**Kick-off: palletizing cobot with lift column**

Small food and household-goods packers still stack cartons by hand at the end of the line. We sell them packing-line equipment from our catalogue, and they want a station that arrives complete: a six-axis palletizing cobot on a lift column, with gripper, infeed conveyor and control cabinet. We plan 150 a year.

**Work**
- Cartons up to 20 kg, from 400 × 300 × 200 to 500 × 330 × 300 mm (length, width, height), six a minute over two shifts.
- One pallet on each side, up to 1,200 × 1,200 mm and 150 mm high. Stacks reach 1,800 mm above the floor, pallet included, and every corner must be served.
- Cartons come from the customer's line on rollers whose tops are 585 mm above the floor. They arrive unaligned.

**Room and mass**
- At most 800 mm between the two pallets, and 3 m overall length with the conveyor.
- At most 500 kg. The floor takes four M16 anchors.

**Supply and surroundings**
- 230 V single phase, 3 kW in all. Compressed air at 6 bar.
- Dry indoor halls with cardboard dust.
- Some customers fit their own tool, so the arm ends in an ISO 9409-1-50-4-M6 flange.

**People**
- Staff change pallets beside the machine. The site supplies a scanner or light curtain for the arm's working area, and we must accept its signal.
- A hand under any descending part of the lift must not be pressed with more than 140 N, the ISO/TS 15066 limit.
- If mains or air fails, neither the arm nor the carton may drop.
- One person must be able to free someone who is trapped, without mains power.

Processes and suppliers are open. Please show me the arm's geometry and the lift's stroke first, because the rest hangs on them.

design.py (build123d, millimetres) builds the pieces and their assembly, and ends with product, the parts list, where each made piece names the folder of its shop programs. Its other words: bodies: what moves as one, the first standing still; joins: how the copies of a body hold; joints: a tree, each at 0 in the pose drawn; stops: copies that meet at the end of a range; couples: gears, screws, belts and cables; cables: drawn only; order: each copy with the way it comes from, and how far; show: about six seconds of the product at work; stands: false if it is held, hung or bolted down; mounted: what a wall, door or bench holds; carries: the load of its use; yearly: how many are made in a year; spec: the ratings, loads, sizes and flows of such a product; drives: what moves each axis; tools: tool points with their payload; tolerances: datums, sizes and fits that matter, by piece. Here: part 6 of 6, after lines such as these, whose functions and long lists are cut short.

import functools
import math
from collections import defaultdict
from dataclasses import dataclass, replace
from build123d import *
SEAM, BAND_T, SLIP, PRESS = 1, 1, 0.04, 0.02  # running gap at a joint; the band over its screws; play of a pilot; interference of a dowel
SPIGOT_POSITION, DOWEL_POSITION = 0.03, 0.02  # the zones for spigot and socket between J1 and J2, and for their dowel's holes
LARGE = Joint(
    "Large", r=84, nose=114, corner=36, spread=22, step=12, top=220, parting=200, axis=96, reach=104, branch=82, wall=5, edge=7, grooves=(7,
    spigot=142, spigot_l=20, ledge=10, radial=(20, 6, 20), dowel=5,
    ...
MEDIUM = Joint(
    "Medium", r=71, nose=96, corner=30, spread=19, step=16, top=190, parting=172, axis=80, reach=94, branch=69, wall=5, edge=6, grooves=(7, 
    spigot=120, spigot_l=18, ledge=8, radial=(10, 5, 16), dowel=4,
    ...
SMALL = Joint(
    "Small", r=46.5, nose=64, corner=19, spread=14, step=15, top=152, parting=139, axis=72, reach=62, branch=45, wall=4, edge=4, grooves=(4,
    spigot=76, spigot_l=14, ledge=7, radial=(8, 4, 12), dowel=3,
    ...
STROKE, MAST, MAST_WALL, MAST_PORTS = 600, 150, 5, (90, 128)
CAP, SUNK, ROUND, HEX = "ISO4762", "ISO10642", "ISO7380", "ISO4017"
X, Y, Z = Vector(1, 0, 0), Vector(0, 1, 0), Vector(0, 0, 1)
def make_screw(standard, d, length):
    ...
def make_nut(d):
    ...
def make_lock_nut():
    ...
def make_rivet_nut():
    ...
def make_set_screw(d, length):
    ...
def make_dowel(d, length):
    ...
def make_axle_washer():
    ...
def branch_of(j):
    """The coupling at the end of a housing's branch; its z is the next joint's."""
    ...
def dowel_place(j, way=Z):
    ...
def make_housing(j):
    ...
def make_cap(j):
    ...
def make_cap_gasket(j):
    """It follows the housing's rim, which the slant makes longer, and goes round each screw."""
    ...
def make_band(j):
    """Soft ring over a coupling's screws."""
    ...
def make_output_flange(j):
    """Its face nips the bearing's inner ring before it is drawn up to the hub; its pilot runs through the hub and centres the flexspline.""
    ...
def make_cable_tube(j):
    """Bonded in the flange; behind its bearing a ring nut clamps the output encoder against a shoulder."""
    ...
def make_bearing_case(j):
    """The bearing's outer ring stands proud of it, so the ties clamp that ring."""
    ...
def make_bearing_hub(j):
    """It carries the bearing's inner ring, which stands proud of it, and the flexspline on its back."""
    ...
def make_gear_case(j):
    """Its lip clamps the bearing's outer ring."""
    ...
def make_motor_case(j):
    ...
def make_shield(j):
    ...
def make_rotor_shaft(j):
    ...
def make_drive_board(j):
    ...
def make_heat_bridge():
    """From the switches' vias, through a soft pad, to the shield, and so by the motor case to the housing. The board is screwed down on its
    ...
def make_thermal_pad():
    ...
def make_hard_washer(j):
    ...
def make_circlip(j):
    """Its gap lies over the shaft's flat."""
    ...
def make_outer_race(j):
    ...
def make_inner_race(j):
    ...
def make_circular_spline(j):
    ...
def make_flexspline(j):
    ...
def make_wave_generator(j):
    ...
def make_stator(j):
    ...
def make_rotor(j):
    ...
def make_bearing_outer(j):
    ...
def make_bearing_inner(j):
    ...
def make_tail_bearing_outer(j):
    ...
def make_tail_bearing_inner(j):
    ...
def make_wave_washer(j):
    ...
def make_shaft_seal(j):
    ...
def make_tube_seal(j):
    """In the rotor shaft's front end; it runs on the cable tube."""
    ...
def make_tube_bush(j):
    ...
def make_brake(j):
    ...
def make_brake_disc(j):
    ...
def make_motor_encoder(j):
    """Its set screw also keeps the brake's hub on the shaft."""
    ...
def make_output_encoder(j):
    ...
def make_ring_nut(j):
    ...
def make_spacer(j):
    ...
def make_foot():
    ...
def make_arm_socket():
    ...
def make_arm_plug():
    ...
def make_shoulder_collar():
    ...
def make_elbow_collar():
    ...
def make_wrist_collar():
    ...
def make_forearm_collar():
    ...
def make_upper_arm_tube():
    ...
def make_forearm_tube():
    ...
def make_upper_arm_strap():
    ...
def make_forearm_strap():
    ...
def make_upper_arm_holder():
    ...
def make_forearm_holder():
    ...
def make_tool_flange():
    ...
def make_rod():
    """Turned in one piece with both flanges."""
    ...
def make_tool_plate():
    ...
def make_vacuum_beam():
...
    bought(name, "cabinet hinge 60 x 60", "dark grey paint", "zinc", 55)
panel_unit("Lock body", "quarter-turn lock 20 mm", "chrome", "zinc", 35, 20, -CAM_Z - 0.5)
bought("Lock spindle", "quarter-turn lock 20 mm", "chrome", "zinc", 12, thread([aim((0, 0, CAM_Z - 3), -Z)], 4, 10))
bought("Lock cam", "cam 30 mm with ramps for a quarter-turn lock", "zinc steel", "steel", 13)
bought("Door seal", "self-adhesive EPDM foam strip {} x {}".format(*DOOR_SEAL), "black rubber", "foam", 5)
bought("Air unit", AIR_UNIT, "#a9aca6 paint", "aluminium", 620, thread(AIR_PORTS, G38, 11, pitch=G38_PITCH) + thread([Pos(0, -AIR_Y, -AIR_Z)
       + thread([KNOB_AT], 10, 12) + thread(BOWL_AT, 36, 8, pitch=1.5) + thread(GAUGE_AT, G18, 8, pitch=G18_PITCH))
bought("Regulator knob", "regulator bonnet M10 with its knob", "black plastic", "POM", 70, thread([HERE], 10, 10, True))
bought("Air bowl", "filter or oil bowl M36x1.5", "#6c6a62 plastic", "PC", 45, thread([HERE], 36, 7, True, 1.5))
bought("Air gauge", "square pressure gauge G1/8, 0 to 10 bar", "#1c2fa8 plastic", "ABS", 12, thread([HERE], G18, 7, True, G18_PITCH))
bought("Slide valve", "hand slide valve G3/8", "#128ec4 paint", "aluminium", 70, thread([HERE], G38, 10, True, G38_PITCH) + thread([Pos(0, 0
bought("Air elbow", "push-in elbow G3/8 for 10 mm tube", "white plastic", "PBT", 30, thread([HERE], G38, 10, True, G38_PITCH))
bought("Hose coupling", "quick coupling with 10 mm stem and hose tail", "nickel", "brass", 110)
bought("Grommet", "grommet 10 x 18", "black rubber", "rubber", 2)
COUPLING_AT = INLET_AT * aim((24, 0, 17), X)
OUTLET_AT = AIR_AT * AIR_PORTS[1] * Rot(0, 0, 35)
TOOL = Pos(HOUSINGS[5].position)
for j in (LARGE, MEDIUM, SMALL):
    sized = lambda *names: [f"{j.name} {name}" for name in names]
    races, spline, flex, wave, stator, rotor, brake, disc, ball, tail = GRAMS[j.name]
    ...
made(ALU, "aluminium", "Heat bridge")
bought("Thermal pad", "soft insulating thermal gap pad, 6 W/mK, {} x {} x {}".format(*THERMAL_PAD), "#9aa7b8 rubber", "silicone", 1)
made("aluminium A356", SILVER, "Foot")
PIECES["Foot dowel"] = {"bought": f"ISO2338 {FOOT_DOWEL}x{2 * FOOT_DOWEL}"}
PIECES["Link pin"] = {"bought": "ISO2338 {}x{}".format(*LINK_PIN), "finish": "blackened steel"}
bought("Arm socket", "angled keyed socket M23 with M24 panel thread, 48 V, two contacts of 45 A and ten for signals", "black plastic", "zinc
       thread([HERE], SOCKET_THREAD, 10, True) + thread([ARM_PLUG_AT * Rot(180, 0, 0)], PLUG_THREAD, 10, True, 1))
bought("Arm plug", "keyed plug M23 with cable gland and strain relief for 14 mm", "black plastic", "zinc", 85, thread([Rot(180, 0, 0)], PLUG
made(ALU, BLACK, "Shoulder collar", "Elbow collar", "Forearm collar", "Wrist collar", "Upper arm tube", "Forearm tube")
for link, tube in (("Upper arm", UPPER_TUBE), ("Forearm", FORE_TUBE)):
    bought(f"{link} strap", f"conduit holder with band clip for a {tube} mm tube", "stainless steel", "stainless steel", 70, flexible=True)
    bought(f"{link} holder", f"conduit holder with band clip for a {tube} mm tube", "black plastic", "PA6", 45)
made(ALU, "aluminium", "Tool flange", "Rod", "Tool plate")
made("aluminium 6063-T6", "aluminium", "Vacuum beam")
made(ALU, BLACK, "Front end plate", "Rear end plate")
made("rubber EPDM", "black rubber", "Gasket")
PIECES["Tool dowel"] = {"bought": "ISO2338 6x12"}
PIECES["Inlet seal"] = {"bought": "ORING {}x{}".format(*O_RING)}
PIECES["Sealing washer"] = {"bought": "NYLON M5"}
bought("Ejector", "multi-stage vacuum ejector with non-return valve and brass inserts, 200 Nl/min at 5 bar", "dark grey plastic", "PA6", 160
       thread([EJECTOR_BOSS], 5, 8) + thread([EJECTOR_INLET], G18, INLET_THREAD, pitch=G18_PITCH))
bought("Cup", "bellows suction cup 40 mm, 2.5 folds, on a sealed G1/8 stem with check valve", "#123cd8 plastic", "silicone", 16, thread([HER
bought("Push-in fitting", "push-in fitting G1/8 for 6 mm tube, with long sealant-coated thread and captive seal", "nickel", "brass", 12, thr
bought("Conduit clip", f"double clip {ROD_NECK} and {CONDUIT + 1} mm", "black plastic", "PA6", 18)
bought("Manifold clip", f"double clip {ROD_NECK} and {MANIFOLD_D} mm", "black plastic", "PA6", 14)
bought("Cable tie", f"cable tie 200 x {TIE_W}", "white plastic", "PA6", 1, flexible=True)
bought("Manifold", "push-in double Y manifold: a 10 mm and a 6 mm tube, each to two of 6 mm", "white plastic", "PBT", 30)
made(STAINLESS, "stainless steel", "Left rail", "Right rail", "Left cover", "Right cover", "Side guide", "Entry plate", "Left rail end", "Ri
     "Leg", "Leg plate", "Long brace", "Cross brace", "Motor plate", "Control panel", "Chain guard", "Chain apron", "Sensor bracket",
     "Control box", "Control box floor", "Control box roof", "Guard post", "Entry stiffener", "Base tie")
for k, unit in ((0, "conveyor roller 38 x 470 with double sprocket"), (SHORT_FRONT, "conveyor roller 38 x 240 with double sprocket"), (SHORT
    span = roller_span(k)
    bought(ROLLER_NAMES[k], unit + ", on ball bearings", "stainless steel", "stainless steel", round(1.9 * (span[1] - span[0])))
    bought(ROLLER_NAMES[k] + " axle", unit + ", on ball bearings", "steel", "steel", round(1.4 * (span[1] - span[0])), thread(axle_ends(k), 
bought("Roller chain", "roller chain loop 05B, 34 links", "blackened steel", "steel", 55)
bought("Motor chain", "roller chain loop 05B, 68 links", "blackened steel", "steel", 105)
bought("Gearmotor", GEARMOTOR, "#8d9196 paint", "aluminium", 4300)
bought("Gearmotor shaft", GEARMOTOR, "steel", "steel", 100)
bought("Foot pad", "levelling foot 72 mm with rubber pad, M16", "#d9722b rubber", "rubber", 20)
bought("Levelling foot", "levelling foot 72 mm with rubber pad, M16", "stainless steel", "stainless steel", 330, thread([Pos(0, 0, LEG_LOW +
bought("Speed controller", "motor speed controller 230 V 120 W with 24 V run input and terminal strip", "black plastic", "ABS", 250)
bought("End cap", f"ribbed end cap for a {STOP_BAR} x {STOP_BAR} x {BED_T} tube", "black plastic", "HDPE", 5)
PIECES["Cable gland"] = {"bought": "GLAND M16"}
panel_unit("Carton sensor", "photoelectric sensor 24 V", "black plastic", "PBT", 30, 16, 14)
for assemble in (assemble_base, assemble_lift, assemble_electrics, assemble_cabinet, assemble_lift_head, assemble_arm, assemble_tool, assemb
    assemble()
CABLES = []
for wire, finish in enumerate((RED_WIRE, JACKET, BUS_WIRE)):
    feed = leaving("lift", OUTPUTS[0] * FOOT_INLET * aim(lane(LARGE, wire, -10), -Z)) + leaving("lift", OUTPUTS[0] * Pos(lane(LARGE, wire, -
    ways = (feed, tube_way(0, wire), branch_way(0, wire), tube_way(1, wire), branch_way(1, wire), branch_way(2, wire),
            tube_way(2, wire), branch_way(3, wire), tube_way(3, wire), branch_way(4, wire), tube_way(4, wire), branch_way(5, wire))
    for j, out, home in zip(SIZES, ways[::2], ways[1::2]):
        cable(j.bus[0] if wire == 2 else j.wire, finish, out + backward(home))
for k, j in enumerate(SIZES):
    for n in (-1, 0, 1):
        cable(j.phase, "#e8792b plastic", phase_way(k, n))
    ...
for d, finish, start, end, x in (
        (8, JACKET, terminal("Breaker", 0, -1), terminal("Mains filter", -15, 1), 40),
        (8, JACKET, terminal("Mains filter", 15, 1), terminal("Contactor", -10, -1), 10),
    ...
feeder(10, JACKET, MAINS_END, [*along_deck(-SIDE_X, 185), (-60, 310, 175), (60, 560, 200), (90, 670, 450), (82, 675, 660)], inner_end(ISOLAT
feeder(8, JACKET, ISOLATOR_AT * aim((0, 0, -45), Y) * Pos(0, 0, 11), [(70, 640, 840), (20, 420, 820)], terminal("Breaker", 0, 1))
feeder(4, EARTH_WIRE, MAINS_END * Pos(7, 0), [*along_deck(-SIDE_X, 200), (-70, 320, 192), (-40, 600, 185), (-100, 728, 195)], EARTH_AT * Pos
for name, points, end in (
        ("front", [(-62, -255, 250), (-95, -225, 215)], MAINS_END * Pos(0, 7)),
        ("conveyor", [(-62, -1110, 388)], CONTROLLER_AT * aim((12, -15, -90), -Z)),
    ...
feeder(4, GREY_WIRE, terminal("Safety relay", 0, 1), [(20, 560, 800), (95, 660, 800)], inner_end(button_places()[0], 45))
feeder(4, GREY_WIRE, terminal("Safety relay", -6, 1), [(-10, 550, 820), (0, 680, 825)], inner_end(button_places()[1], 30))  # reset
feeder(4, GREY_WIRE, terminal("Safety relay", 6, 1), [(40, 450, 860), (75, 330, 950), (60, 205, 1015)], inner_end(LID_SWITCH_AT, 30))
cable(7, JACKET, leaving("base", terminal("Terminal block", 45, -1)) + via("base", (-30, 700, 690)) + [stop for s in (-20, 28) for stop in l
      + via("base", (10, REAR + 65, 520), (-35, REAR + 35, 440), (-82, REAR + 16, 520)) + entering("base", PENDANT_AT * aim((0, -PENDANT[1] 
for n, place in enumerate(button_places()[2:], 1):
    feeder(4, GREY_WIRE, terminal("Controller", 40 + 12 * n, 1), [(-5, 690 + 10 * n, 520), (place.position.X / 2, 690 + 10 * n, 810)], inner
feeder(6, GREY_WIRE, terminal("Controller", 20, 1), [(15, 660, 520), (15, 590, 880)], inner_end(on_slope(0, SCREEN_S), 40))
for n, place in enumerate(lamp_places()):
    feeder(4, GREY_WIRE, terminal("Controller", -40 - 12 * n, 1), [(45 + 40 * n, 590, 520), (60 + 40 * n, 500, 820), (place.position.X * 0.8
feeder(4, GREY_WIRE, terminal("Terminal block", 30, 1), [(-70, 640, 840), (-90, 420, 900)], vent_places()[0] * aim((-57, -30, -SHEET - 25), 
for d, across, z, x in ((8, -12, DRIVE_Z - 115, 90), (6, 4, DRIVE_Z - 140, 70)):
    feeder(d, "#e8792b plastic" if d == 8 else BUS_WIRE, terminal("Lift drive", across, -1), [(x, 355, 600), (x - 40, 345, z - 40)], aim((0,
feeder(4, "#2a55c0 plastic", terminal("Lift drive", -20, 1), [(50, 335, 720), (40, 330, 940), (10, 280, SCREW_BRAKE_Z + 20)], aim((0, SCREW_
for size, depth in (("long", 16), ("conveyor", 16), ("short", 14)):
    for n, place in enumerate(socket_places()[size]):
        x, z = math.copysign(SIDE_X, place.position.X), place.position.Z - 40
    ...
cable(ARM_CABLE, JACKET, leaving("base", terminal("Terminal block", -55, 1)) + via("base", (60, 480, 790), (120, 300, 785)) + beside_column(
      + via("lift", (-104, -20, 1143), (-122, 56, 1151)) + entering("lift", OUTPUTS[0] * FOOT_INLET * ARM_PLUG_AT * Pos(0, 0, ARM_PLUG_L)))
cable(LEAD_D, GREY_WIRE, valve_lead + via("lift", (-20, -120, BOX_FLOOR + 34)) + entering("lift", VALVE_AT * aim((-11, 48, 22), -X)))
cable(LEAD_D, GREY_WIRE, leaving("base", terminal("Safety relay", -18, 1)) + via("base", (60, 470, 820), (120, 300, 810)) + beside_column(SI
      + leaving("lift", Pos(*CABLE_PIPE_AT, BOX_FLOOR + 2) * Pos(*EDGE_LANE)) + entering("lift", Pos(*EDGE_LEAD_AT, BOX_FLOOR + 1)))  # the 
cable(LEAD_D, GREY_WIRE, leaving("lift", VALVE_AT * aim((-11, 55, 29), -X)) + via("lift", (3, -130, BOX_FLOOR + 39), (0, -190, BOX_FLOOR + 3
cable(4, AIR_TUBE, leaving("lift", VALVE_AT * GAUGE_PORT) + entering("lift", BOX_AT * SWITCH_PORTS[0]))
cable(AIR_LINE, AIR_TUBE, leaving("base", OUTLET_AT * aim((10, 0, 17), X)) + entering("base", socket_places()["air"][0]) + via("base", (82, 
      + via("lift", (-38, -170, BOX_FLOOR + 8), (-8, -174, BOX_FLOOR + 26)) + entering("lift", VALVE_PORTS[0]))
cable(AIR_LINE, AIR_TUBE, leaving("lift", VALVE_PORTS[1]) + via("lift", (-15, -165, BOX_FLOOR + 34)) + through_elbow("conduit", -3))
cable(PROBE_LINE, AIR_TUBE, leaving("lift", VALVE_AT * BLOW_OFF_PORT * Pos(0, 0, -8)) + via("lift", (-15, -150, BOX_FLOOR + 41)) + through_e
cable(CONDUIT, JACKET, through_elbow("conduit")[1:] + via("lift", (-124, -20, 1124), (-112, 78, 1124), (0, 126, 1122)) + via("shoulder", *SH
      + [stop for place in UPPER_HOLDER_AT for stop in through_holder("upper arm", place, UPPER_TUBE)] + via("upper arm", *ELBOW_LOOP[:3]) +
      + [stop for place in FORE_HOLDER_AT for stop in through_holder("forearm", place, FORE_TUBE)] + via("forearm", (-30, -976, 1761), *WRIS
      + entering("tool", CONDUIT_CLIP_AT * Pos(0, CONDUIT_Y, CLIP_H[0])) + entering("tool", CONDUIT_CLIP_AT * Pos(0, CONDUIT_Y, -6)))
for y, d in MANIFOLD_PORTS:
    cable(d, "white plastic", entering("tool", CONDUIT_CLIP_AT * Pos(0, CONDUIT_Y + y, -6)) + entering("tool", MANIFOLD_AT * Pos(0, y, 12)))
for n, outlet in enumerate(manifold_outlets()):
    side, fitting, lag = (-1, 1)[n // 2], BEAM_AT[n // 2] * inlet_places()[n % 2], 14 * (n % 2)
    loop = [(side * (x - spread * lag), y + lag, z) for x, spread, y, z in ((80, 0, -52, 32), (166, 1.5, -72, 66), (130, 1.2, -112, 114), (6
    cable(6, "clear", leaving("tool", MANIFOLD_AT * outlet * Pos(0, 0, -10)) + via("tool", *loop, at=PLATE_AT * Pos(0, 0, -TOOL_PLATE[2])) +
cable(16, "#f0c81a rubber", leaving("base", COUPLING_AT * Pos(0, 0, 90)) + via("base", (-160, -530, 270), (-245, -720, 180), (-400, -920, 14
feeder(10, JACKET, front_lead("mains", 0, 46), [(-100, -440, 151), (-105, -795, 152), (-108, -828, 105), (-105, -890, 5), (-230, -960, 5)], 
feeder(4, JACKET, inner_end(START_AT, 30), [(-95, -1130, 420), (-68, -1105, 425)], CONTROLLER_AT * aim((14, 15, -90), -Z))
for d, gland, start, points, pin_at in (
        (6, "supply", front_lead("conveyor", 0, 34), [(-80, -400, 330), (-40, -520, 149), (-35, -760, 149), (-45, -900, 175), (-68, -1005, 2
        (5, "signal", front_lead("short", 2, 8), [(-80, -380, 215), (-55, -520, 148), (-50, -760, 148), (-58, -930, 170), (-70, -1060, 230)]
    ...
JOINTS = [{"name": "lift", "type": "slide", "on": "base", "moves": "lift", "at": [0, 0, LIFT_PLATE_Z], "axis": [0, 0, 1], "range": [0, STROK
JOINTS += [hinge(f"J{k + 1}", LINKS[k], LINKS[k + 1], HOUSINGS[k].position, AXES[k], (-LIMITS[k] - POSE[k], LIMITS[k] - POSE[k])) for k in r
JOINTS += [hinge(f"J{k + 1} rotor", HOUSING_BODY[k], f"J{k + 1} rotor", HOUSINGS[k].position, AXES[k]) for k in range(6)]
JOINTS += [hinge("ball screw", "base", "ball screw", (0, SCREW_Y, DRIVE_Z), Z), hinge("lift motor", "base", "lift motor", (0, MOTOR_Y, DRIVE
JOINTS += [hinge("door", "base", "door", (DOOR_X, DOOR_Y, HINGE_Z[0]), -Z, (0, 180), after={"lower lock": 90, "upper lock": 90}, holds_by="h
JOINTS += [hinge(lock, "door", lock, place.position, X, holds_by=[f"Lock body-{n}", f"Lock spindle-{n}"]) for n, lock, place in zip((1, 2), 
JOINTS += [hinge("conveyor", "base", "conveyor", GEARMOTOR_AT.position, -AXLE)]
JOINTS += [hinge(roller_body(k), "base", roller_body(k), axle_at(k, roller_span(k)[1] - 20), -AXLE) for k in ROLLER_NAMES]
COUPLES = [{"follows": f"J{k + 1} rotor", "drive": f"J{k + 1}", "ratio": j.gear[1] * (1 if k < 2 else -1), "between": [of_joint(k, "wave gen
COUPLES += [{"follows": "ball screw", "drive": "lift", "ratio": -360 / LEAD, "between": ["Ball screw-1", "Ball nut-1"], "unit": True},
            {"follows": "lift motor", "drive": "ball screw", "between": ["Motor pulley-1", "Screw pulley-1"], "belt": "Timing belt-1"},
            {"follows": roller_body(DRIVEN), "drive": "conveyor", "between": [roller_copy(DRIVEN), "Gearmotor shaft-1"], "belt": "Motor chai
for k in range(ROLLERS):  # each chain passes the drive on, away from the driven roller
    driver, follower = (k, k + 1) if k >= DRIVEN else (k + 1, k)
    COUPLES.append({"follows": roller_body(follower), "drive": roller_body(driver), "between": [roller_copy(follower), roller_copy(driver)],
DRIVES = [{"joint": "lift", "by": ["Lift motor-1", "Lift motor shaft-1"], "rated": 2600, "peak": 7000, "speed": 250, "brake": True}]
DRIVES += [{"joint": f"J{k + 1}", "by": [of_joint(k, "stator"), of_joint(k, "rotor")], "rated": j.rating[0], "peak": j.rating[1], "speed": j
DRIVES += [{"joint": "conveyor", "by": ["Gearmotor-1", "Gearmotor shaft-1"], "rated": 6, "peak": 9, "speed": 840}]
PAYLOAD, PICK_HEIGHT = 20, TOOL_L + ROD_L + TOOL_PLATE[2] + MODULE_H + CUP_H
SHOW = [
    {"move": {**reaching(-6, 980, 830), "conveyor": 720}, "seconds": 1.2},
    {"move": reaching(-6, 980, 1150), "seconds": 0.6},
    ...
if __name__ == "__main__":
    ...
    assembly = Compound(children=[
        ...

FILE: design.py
        *[at * make_touch_screen() for at in PLACES["Touch screen"]],  # Touch screen
        *[at * make_stop_button() for at in PLACES["Stop button"]],  # Stop button
        *[at * make_nut(22) for at in PLACES["Nut M22"]],  # Nut M22
        *[at * make_push_button() for at in PLACES["Push button"]],  # Push button
        *[at * make_isolator() for at in PLACES["Isolator"]],  # Isolator
        *[at * make_cable_gland() for at in PLACES["Cable gland"]],  # Cable gland
        *[at * make_nut(16) for at in PLACES["Nut M16"]],  # Nut M16
        *[at * make_release_pendant() for at in PLACES["Release pendant"]],  # Release pendant
        *[at * make_signal_lamp() for at in PLACES["Signal lamp"]],  # Signal lamp
        *[at * make_lamp_dome() for at in PLACES["Lamp dome"]],  # Lamp dome
        *[at * make_door() for at in PLACES["Door"]],  # Door
        *[at * make_lock_body() for at in PLACES["Lock body"]],  # Lock body
        *[at * make_lock_spindle() for at in PLACES["Lock spindle"]],  # Lock spindle
        *[at * make_nut(20) for at in PLACES["Nut M20"]],  # Nut M20
        *[at * make_hinge_leaf() for at in PLACES["Hinge leaf"]],  # Hinge leaf
        *[at * make_door_leaf() for at in PLACES["Door leaf"]],  # Door leaf
        *[at * make_screw(SUNK, 5, 10) for at in PLACES["Countersunk screw M5x10"]],  # Countersunk screw M5x10
        *[at * make_lock_cam() for at in PLACES["Lock cam"]],  # Lock cam
        *[at * make_screw(ROUND, 5, 10) for at in PLACES["Button screw M5x10"]],  # Button screw M5x10
        *[at * make_middle_panel() for at in PLACES["Middle panel"]],  # Middle panel
        *[at * make_front_shell() for at in PLACES["Front shell"]],  # Front shell
        *[at * make_front_lip() for at in PLACES["Front lip"]],  # Front lip
        *[at * make_front_ledge() for at in PLACES["Front ledge"]],  # Front ledge
        *[at * make_long_socket() for at in PLACES["Long socket"]],  # Long socket
        *[at * make_conveyor_socket() for at in PLACES["Conveyor socket"]],  # Conveyor socket
        *[at * make_short_socket() for at in PLACES["Short socket"]],  # Short socket
        *[at * make_nut(12) for at in PLACES["Nut M12"]],  # Nut M12
        *[at * make_mains_plug() for at in PLACES["Mains plug"]],  # Mains plug
        *[at * make_grommet() for at in PLACES["Grommet"]],  # Grommet
        *[at * make_air_unit() for at in PLACES["Air unit"]],  # Air unit
        *[at * make_regulator_knob() for at in PLACES["Regulator knob"]],  # Regulator knob
        *[at * make_air_bowl() for at in PLACES["Air bowl"]],  # Air bowl
        *[at * make_air_gauge() for at in PLACES["Air gauge"]],  # Air gauge
        *[at * make_slide_valve() for at in PLACES["Slide valve"]],  # Slide valve
        *[at * make_air_elbow() for at in PLACES["Air elbow"]],  # Air elbow
        *[at * make_hose_coupling() for at in PLACES["Hose coupling"]],  # Hose coupling
        *[at * make_screw(ROUND, 5, 8) for at in PLACES["Button screw M5x8"]],  # Button screw M5x8
        *[at * make_top_cover() for at in PLACES["Top cover"]],  # Top cover
        *[at * make_cover_well() for at in PLACES["Cover well"]],  # Cover well
        *[at * make_lid_switch() for at in PLACES["Lid switch"]],  # Lid switch
        *[at * make_spanner_lid() for at in PLACES["Spanner lid"]],  # Spanner lid
        *[at * make_lift_plate() for at in PLACES["Lift plate"]],  # Lift plate
        *[at * make_cable_pipe() for at in PLACES["Cable pipe"]],  # Cable pipe
        *[at * make_pipe_bush() for at in PLACES["Pipe bush"]],  # Pipe bush
        *[at * make_valve_box() for at in PLACES["Valve box"]],  # Valve box
        *[at * make_screw(SUNK, 4, 20) for at in PLACES["Countersunk screw M4x20"]],  # Countersunk screw M4x20
        *[at * make_conduit_elbow() for at in PLACES["Conduit elbow"]],  # Conduit elbow
        *[at * make_cable_elbow() for at in PLACES["Cable elbow"]],  # Cable elbow
        *[at * make_solenoid_valve() for at in PLACES["Solenoid valve"]],  # Solenoid valve
        *[at * make_screw(SUNK, 4, 25) for at in PLACES["Countersunk screw M4x25"]],  # Countersunk screw M4x25
        *[at * make_safety_edge() for at in PLACES["Safety edge"]],  # Safety edge
        *[at * make_box_back() for at in PLACES["Box back"]],  # Box back
        *[at * make_box_front() for at in PLACES["Box front"]],  # Box front
        *[at * make_vacuum_switch() for at in PLACES["Vacuum switch"]],  # Vacuum switch
        *[at * make_screw(CAP, 3, 6) for at in PLACES["Cap screw M3x6"]],  # Cap screw M3x6
        *[at * make_screw(ROUND, 4, 10) for at in PLACES["Button screw M4x10"]],  # Button screw M4x10
        *[at * make_screw(SUNK, 10, 35) for at in PLACES["Countersunk screw M10x35"]],  # Countersunk screw M10x35
        *[at * make_foot() for at in PLACES["Foot"]],  # Foot
        *[at * make_arm_socket() for at in PLACES["Arm socket"]],  # Arm socket
        *[at * make_dowel(8, 16) for at in PLACES["Foot dowel"]],  # Foot dowel
        *[at * make_arm_plug() for at in PLACES["Arm plug"]],  # Arm plug
        *[at * make_screw(CAP, 12, 40) for at in PLACES["Cap screw M12x40"]],  # Cap screw M12x40
        *[at * make_motor_case(LARGE) for at in PLACES["Large motor case"]],  # Large motor case
        *[at * make_shaft_seal(LARGE) for at in PLACES["Large shaft seal"]],  # Large shaft seal
        *[at * make_stator(LARGE) for at in PLACES["Large stator"]],  # Large stator
        *[at * make_rotor_shaft(LARGE) for at in PLACES["Large rotor shaft"]],  # Large rotor shaft
        *[at * make_rotor(LARGE) for at in PLACES["Large rotor"]],  # Large rotor
        *[at * make_bearing_outer(LARGE) for at in PLACES["Large bearing outer"]],  # Large bearing outer
        *[at * make_bearing_inner(LARGE) for at in PLACES["Large bearing inner"]],  # Large bearing inner
        *[at * make_tail_bearing_outer(LARGE) for at in PLACES["Large tail bearing outer"]],  # Large tail bearing outer
        *[at * make_tail_bearing_inner(LARGE) for at in PLACES["Large tail bearing inner"]],  # Large tail bearing inner
        *[at * make_tube_seal(LARGE) for at in PLACES["Large tube seal"]],  # Large tube seal
        *[at * make_wave_washer(LARGE) for at in PLACES["Large wave washer"]],  # Large wave washer
        *[at * make_shield(LARGE) for at in PLACES["Large shield"]],  # Large shield
        *[at * make_screw(CAP, 3, 16) for at in PLACES["Cap screw M3x16"]],  # Cap screw M3x16
        *[at * make_spacer(LARGE) for at in PLACES["Large spacer"]],  # Large spacer
        *[at * make_brake(LARGE) for at in PLACES["Large brake"]],  # Large brake
        *[at * make_brake_disc(LARGE) for at in PLACES["Large brake disc"]],  # Large brake disc
        *[at * make_screw(CAP, 4, 20) for at in PLACES["Cap screw M4x20"]],  # Cap screw M4x20
        *[at * make_motor_encoder(LARGE) for at in PLACES["Large motor encoder"]],  # Large motor encoder
        *[at * make_set_screw(3, 12) for at in PLACES["Set screw M3x12"]],  # Set screw M3x12
        *[at * make_wave_generator(LARGE) for at in PLACES["Large wave generator"]],  # Large wave generator
        *[at * make_circlip(LARGE) for at in PLACES["Large circlip"]],  # Large circlip
        *[at * make_housing(LARGE) for at in PLACES["Large housing"]],  # Large housing
        *[at * make_circular_spline(LARGE) for at in PLACES["Large circular spline"]],  # Large circular spline
        *[at * make_flexspline(LARGE) for at in PLACES["Large flexspline"]],  # Large flexspline
        *[at * make_gear_case(LARGE) for at in PLACES["Large gear case"]],  # Large gear case
        *[at * make_bearing_case(LARGE) for at in PLACES["Large bearing case"]],  # Large bearing case
        *[at * make_outer_race(LARGE) for at in PLACES["Large outer race"]],  # Large outer race
        *[at * make_inner_race(LARGE) for at in PLACES["Large inner race"]],  # Large inner race
        *[at * make_bearing_hub(LARGE) for at in PLACES["Large bearing hub"]],  # Large bearing hub
        *[at * make_dowel(5, 30) for at in PLACES["Large hub dowel"]],  # Large hub dowel
        *[at * make_screw(CAP, 6, 100) for at in PLACES["Cap screw M6x100"]],  # Cap screw M6x100
        *[at * make_output_flange(LARGE) for at in PLACES["Large output flange"]],  # Large output flange
        *[at * make_cable_tube(LARGE) for at in PLACES["Large cable tube"]],  # Large cable tube
        *[at * make_tube_bush(LARGE) for at in PLACES["Large tube bush"]],  # Large tube bush
        *[at * make_dowel(5, 10) for at in PLACES["Large dowel"]],  # Large dowel
        *[at * make_hard_washer(LARGE) for at in PLACES["Large hard washer"]],  # Large hard washer
        *[at * make_screw(CAP, 12, 50) for at in PLACES["Cap screw M12x50"]],  # Cap screw M12x50
        *[at * make_output_encoder(LARGE) for at in PLACES["Large output encoder"]],  # Large output encoder
        *[at * make_ring_nut(LARGE) for at in PLACES["Large ring nut"]],  # Large ring nut
        *[at * make_heat_bridge() for at in PLACES["Heat bridge"]],  # Heat bridge
        *[at * make_thermal_pad() for at in PLACES["Thermal pad"]],  # Thermal pad
        *[at * make_drive_board(LARGE) for at in PLACES["Large drive board"]],  # Large drive board
        *[at * make_screw(CAP, 3, 40) for at in PLACES["Cap screw M3x40"]],  # Cap screw M3x40
        *[at * make_screw(SUNK, 6, 20) for at in PLACES["Countersunk screw M6x20"]],  # Countersunk screw M6x20
        *[at * make_band(LARGE) for at in PLACES["Large band"]],  # Large band
        *[at * make_upper_arm_tube() for at in PLACES["Upper arm tube"]],  # Upper arm tube
        *[at * make_shoulder_collar() for at in PLACES["Shoulder collar"]],  # Shoulder collar
        *[at * make_elbow_collar() for at in PLACES["Elbow collar"]],  # Elbow collar
        *[at * make_dowel(6, 8) for at in PLACES["Link pin"]],  # Link pin
        *[at * make_dowel(4, 8) for at in PLACES["Medium dowel"]],  # Medium dowel
        *[at * make_motor_case(MEDIUM) for at in PLACES["Medium motor case"]],  # Medium motor case
        *[at * make_shaft_seal(MEDIUM) for at in PLACES["Medium shaft seal"]],  # Medium shaft seal
        *[at * make_stator(MEDIUM) for at in PLACES["Medium stator"]],  # Medium stator
        *[at * make_rotor_shaft(MEDIUM) for at in PLACES["Medium rotor shaft"]],  # Medium rotor shaft
        *[at * make_rotor(MEDIUM) for at in PLACES["Medium rotor"]],  # Medium rotor
        *[at * make_bearing_outer(MEDIUM) for at in PLACES["Medium bearing outer"]],  # Medium bearing outer
        *[at * make_bearing_inner(MEDIUM) for at in PLACES["Medium bearing inner"]],  # Medium bearing inner
        *[at * make_tail_bearing_outer(MEDIUM) for at in PLACES["Medium tail bearing outer"]],  # Medium tail bearing outer
        *[at * make_tail_bearing_inner(MEDIUM) for at in PLACES["Medium tail bearing inner"]],  # Medium tail bearing inner
        *[at * make_tube_seal(MEDIUM) for at in PLACES["Medium tube seal"]],  # Medium tube seal
        *[at * make_wave_washer(MEDIUM) for at in PLACES["Medium wave washer"]],  # Medium wave washer
        *[at * make_shield(MEDIUM) for at in PLACES["Medium shield"]],  # Medium shield
        *[at * make_spacer(MEDIUM) for at in PLACES["Medium spacer"]],  # Medium spacer
        *[at * make_brake(MEDIUM) for at in PLACES["Medium brake"]],  # Medium brake
        *[at * make_brake_disc(MEDIUM) for at in PLACES["Medium brake disc"]],  # Medium brake disc
        *[at * make_motor_encoder(MEDIUM) for at in PLACES["Medium motor encoder"]],  # Medium motor encoder
        *[at * make_wave_generator(MEDIUM) for at in PLACES["Medium wave generator"]],  # Medium wave generator
        *[at * make_circlip(MEDIUM) for at in PLACES["Medium circlip"]],  # Medium circlip
        *[at * make_housing(MEDIUM) for at in PLACES["Medium housing"]],  # Medium housing
        *[at * make_circular_spline(MEDIUM) for at in PLACES["Medium circular spline"]],  # Medium circular spline
        *[at * make_flexspline(MEDIUM) for at in PLACES["Medium flexspline"]],  # Medium flexspline
        *[at * make_gear_case(MEDIUM) for at in PLACES["Medium gear case"]],  # Medium gear case
        *[at * make_bearing_case(MEDIUM) for at in PLACES["Medium bearing case"]],  # Medium bearing case
        *[at * make_outer_race(MEDIUM) for at in PLACES["Medium outer race"]],  # Medium outer race
        *[at * make_inner_race(MEDIUM) for at in PLACES["Medium inner race"]],  # Medium inner race
        *[at * make_bearing_hub(MEDIUM) for at in PLACES["Medium bearing hub"]],  # Medium bearing hub
        *[at * make_dowel(4, 24) for at in PLACES["Medium hub dowel"]],  # Medium hub dowel
        *[at * make_screw(CAP, 5, 80) for at in PLACES["Cap screw M5x80"]],  # Cap screw M5x80
        *[at * make_output_flange(MEDIUM) for at in PLACES["Medium output flange"]],  # Medium output flange
        *[at * make_cable_tube(MEDIUM) for at in PLACES["Medium cable tube"]],  # Medium cable tube
        *[at * make_tube_bush(MEDIUM) for at in PLACES["Medium tube bush"]],  # Medium tube bush
        *[at * make_hard_washer(MEDIUM) for at in PLACES["Medium hard washer"]],  # Medium hard washer
        *[at * make_screw(CAP, 10, 40) for at in PLACES["Cap screw M10x40"]],  # Cap screw M10x40
        *[at * make_output_encoder(MEDIUM) for at in PLACES["Medium output encoder"]],  # Medium output encoder
        *[at * make_ring_nut(MEDIUM) for at in PLACES["Medium ring nut"]],  # Medium ring nut
        *[at * make_drive_board(MEDIUM) for at in PLACES["Medium drive board"]],  # Medium drive board
        *[at * make_screw(SUNK, 5, 16) for at in PLACES["Countersunk screw M5x16"]],  # Countersunk screw M5x16
        *[at * make_band(MEDIUM) for at in PLACES["Medium band"]],  # Medium band
        *[at * make_forearm_tube() for at in PLACES["Forearm tube"]],  # Forearm tube
        *[at * make_forearm_collar() for at in PLACES["Forearm collar"]],  # Forearm collar
        *[at * make_wrist_collar() for at in PLACES["Wrist collar"]],  # Wrist collar
        *[at * make_dowel(3, 6) for at in PLACES["Small dowel"]],  # Small dowel
        *[at * make_motor_case(SMALL) for at in PLACES["Small motor case"]],  # Small motor case
        *[at * make_shaft_seal(SMALL) for at in PLACES["Small shaft seal"]],  # Small shaft seal
        *[at * make_stator(SMALL) for at in PLACES["Small stator"]],  # Small stator
        *[at * make_rotor_shaft(SMALL) for at in PLACES["Small rotor shaft"]],  # Small rotor shaft
        *[at * make_rotor(SMALL) for at in PLACES["Small rotor"]],  # Small rotor
        *[at * make_bearing_outer(SMALL) for at in PLACES["Small bearing outer"]],  # Small bearing outer
        *[at * make_bearing_inner(SMALL) for at in PLACES["Small bearing inner"]],  # Small bearing inner
        *[at * make_tail_bearing_outer(SMALL) for at in PLACES["Small tail bearing outer"]],  # Small tail bearing outer
        *[at * make_tail_bearing_inner(SMALL) for at in PLACES["Small tail bearing inner"]],  # Small tail bearing inner
        *[at * make_tube_seal(SMALL) for at in PLACES["Small tube seal"]],  # Small tube seal
        *[at * make_wave_washer(SMALL) for at in PLACES["Small wave washer"]],  # Small wave washer
        *[at * make_shield(SMALL) for at in PLACES["Small shield"]],  # Small shield
        *[at * make_spacer(SMALL) for at in PLACES["Small spacer"]],  # Small spacer
        *[at * make_brake(SMALL) for at in PLACES["Small brake"]],  # Small brake
        *[at * make_brake_disc(SMALL) for at in PLACES["Small brake disc"]],  # Small brake disc
        *[at * make_motor_encoder(SMALL) for at in PLACES["Small motor encoder"]],  # Small motor encoder
        *[at * make_wave_generator(SMALL) for at in PLACES["Small wave generator"]],  # Small wave generator
        *[at * make_circlip(SMALL) for at in PLACES["Small circlip"]],  # Small circlip
        *[at * make_housing(SMALL) for at in PLACES["Small housing"]],  # Small housing
        *[at * make_circular_spline(SMALL) for at in PLACES["Small circular spline"]],  # Small circular spline
        *[at * make_flexspline(SMALL) for at in PLACES["Small flexspline"]],  # Small flexspline
        *[at * make_gear_case(SMALL) for at in PLACES["Small gear case"]],  # Small gear case
        *[at * make_bearing_case(SMALL) for at in PLACES["Small bearing case"]],  # Small bearing case
        *[at * make_outer_race(SMALL) for at in PLACES["Small outer race"]],  # Small outer race
        *[at * make_inner_race(SMALL) for at in PLACES["Small inner race"]],  # Small inner race
        *[at * make_bearing_hub(SMALL) for at in PLACES["Small bearing hub"]],  # Small bearing hub
        *[at * make_dowel(3, 18) for at in PLACES["Small hub dowel"]],  # Small hub dowel
        *[at * make_screw(CAP, 3, 60) for at in PLACES["Cap screw M3x60"]],  # Cap screw M3x60
        *[at * make_output_flange(SMALL) for at in PLACES["Small output flange"]],  # Small output flange
        *[at * make_cable_tube(SMALL) for at in PLACES["Small cable tube"]],  # Small cable tube
        *[at * make_tube_bush(SMALL) for at in PLACES["Small tube bush"]],  # Small tube bush
        *[at * make_hard_washer(SMALL) for at in PLACES["Small hard washer"]],  # Small hard washer
        *[at * make_screw(CAP, 6, 30) for at in PLACES["Cap screw M6x30"]],  # Cap screw M6x30
        *[at * make_output_encoder(SMALL) for at in PLACES["Small output encoder"]],  # Small output encoder
        *[at * make_ring_nut(SMALL) for at in PLACES["Small ring nut"]],  # Small ring nut
        *[at * make_drive_board(SMALL) for at in PLACES["Small drive board"]],  # Small drive board
        *[at * make_screw(SUNK, 4, 12) for at in PLACES["Countersunk screw M4x12"]],  # Countersunk screw M4x12
        *[at * make_band(SMALL) for at in PLACES["Small band"]],  # Small band
        *[at * make_tool_flange() for at in PLACES["Tool flange"]],  # Tool flange
        *[at * make_cap_gasket(LARGE) for at in PLACES["Large cap gasket"]],  # Large cap gasket
        *[at * make_cap(LARGE) for at in PLACES["Large cap"]],  # Large cap
        *[at * make_screw(CAP, 4, 12) for at in PLACES["Cap screw M4x12"]],  # Cap screw M4x12
        *[at * make_cap_gasket(MEDIUM) for at in PLACES["Medium cap gasket"]],  # Medium cap gasket
        *[at * make_cap(MEDIUM) for at in PLACES["Medium cap"]],  # Medium cap
        *[at * make_screw(CAP, 4, 40) for at in PLACES["Cap screw M4x40"]],  # Cap screw M4x40
        *[at * make_cap_gasket(SMALL) for at in PLACES["Small cap gasket"]],  # Small cap gasket
        *[at * make_cap(SMALL) for at in PLACES["Small cap"]],  # Small cap
        *[at * make_screw(CAP, 3, 10) for at in PLACES["Cap screw M3x10"]],  # Cap screw M3x10
        *[at * make_screw(CAP, 3, 25) for at in PLACES["Cap screw M3x25"]],  # Cap screw M3x25
        *[at * make_upper_arm_strap() for at in PLACES["Upper arm strap"]],  # Upper arm strap
        *[at * make_upper_arm_holder() for at in PLACES["Upper arm holder"]],  # Upper arm holder
        *[at * make_screw(HEX, 6, 55) for at in PLACES["Hexagon bolt M6x55"]],  # Hexagon bolt M6x55
        *[at * make_nut(6) for at in PLACES["Nut M6"]],  # Nut M6
        *[at * make_forearm_strap() for at in PLACES["Forearm strap"]],  # Forearm strap
        *[at * make_forearm_holder() for at in PLACES["Forearm holder"]],  # Forearm holder
        *[at * make_rod() for at in PLACES["Rod"]],  # Rod
        *[at * make_dowel(6, 12) for at in PLACES["Tool dowel"]],  # Tool dowel
        *[at * make_tool_plate() for at in PLACES["Tool plate"]],  # Tool plate
        *[at * make_vacuum_beam() for at in PLACES["Vacuum beam"]],  # Vacuum beam
        *[at * make_ejector() for at in PLACES["Ejector"]],  # Ejector
        *[at * make_inlet_seal() for at in PLACES["Inlet seal"]],  # Inlet seal
        *[at * make_gasket() for at in PLACES["Gasket"]],  # Gasket
        *[at * make_front_end_plate() for at in PLACES["Front end plate"]],  # Front end plate
        *[at * make_rear_end_plate() for at in PLACES["Rear end plate"]],  # Rear end plate
        *[at * make_push_in_fitting() for at in PLACES["Push-in fitting"]],  # Push-in fitting
        *[at * make_sealing_washer() for at in PLACES["Sealing washer"]],  # Sealing washer
        *[at * make_screw(ROUND, 4, 20) for at in PLACES["Button screw M4x20"]],  # Button screw M4x20
        *[at * make_cup() for at in PLACES["Cup"]],  # Cup
        *[at * make_manifold_clip() for at in PLACES["Manifold clip"]],  # Manifold clip
        *[at * make_manifold() for at in PLACES["Manifold"]],  # Manifold
        *[at * make_conduit_clip() for at in PLACES["Conduit clip"]],  # Conduit clip
        *[at * make_cable_tie() for at in PLACES["Cable tie"]],  # Cable tie
        *[at * make_long_brace() for at in PLACES["Long brace"]],  # Long brace
        *[at * make_leg() for at in PLACES["Leg"]],  # Leg
        *[at * make_leg_plate() for at in PLACES["Leg plate"]],  # Leg plate
        *[at * make_left_rail() for at in PLACES["Left rail"]],  # Left rail
        *[at * make_cross_brace() for at in PLACES["Cross brace"]],  # Cross brace
        *[at * make_right_rail() for at in PLACES["Right rail"]],  # Right rail
        *[at * make_entry_plate() for at in PLACES["Entry plate"]],  # Entry plate
        *[at * make_left_rail_end() for at in PLACES["Left rail end"]],  # Left rail end
        *[at * make_right_rail_end() for at in PLACES["Right rail end"]],  # Right rail end
        *[at * make_stop_plate() for at in PLACES["Stop plate"]],  # Stop plate
        *[at * make_entry_infill() for at in PLACES["Entry infill"]],  # Entry infill
        *[at * make_stop_infill() for at in PLACES["Stop infill"]],  # Stop infill
        *[at * make_chain_apron() for at in PLACES["Chain apron"]],  # Chain apron
        *[at * make_entry_stiffener() for at in PLACES["Entry stiffener"]],  # Entry stiffener
        *[at * make_base_tie() for at in PLACES["Base tie"]],  # Base tie
        *[at * make_motor_plate() for at in PLACES["Motor plate"]],  # Motor plate
        *[at * make_guard_post() for at in PLACES["Guard post"]],  # Guard post
        *[at * make_control_box() for at in PLACES["Control box"]],  # Control box
        *[at * make_control_box_floor() for at in PLACES["Control box floor"]],  # Control box floor
        *[at * make_control_box_roof() for at in PLACES["Control box roof"]],  # Control box roof
        *[at * make_lock_nut() for at in PLACES["Lock nut"]],  # Lock nut
        *[at * make_levelling_foot() for at in PLACES["Levelling foot"]],  # Levelling foot
        *[at * make_foot_pad() for at in PLACES["Foot pad"]],  # Foot pad
        *[at * make_gearmotor() for at in PLACES["Gearmotor"]],  # Gearmotor
        *[at * make_gearmotor_shaft() for at in PLACES["Gearmotor shaft"]],  # Gearmotor shaft
        *[at * make_corner_roller_axle() for at in PLACES["Corner roller axle"]],  # Corner roller axle
        *[at * make_corner_roller() for at in PLACES["Corner roller"]],  # Corner roller
        *[at * make_roller_axle() for at in PLACES["Roller axle"]],  # Roller axle
        *[at * make_roller() for at in PLACES["Roller"]],  # Roller
        *[at * make_entry_roller_axle() for at in PLACES["Entry roller axle"]],  # Entry roller axle
        *[at * make_entry_roller() for at in PLACES["Entry roller"]],  # Entry roller
        *[at * make_axle_washer() for at in PLACES["Axle washer"]],  # Axle washer
        *[at * make_screw(HEX, 6, 12) for at in PLACES["Hexagon bolt M6x12"]],  # Hexagon bolt M6x12
        *[at * make_roller_chain() for at in PLACES["Roller chain"]],  # Roller chain
        *[at * make_motor_chain() for at in PLACES["Motor chain"]],  # Motor chain
        *[at * make_chain_guard() for at in PLACES["Chain guard"]],  # Chain guard
        *[at * make_left_cover() for at in PLACES["Left cover"]],  # Left cover
        *[at * make_right_cover() for at in PLACES["Right cover"]],  # Right cover
        *[at * make_side_guide() for at in PLACES["Side guide"]],  # Side guide
        *[at * make_stop_bar() for at in PLACES["Stop bar"]],  # Stop bar
        *[at * make_rivet_nut() for at in PLACES["Rivet nut"]],  # Rivet nut
        *[at * make_end_cap() for at in PLACES["End cap"]],  # End cap
        *[at * make_screw(ROUND, 4, 12) for at in PLACES["Button screw M4x12"]],  # Button screw M4x12
        *[at * make_control_panel() for at in PLACES["Control panel"]],  # Control panel
        *[at * make_speed_controller() for at in PLACES["Speed controller"]],  # Speed controller
        *[at * make_conveyor_switch() for at in PLACES["Conveyor switch"]],  # Conveyor switch
        *[at * make_sensor_bracket() for at in PLACES["Sensor bracket"]],  # Sensor bracket
        *[at * make_carton_sensor() for at in PLACES["Carton sensor"]],  # Carton sensor
        *[at * make_screw(HEX, 8, 12) for at in PLACES["Hexagon bolt M8x12"]],  # Hexagon bolt M8x12
    ])

product = {
    "name": "Palletizing cobot with lift column",
    "yearly": 150,
    "pieces": PIECES,
    "bodies": BODIES,
    "joins": JOINS,
    "joints": JOINTS,
    "stops": [{"joint": "lift", "at": 0, "between": ["Mast sole-1", "Lower buffer-1"]}, {"joint": "lift", "at": STROKE, "between": ["Ball nut-1", "Upper buffer-1"]},
              {"joint": "door", "at": 0, "between": ["Door-1", "Door seal-1"]}, {"joint": "door", "at": 180, "between": ["Door leaf-1", "Hinge leaf-1"]}],
    "couples": COUPLES,
    "drives": DRIVES,
    "tools": [{"on": "Tool plate-1", "at": numbers(TOOL.position - Z * PICK_HEIGHT), "payload_kg": PAYLOAD}],
    "cables": CABLES,
    "tolerances": {name: {"features": [{"at": numbers((at * Pos(0, 0, -LARGE.spigot_l / 2)).position), "d": d, "position": SPIGOT_POSITION},
                                       {"at": numbers((at * dowel_place(LARGE, way) * Pos(0, 0, -LARGE.dowel / 2)).position), "position": DOWEL_POSITION}]}
                   for name, at, d, way in (("Large housing", branch_of(LARGE), LARGE.spigot, Z), ("Large output flange", Location(), LARGE.spigot - SLIP, -Z))},
    "order": ORDER,
    "show": SHOW,
    "carries": [{"on": ["Tool plate-1"], "newtons": round(9.81 * PAYLOAD)}],
    "stands": False,
    # The base is anchored to the floor; the conveyor stands on its feet, and is tied to the base.
    "mounted": [f"Floor bracket-{n}" for n in range(1, 5)],
    "spec": {"grams": 445000,
             "volts": 230, "watts": 3000,
             "flows": [{"of": "air", "bar": 6, "in": numbers((COUPLING_AT * Pos(0, 0, 85)).position), "out": numbers((OUTLET_AT * Pos(8, 0, 17)).position), "bore": 6}]},
}
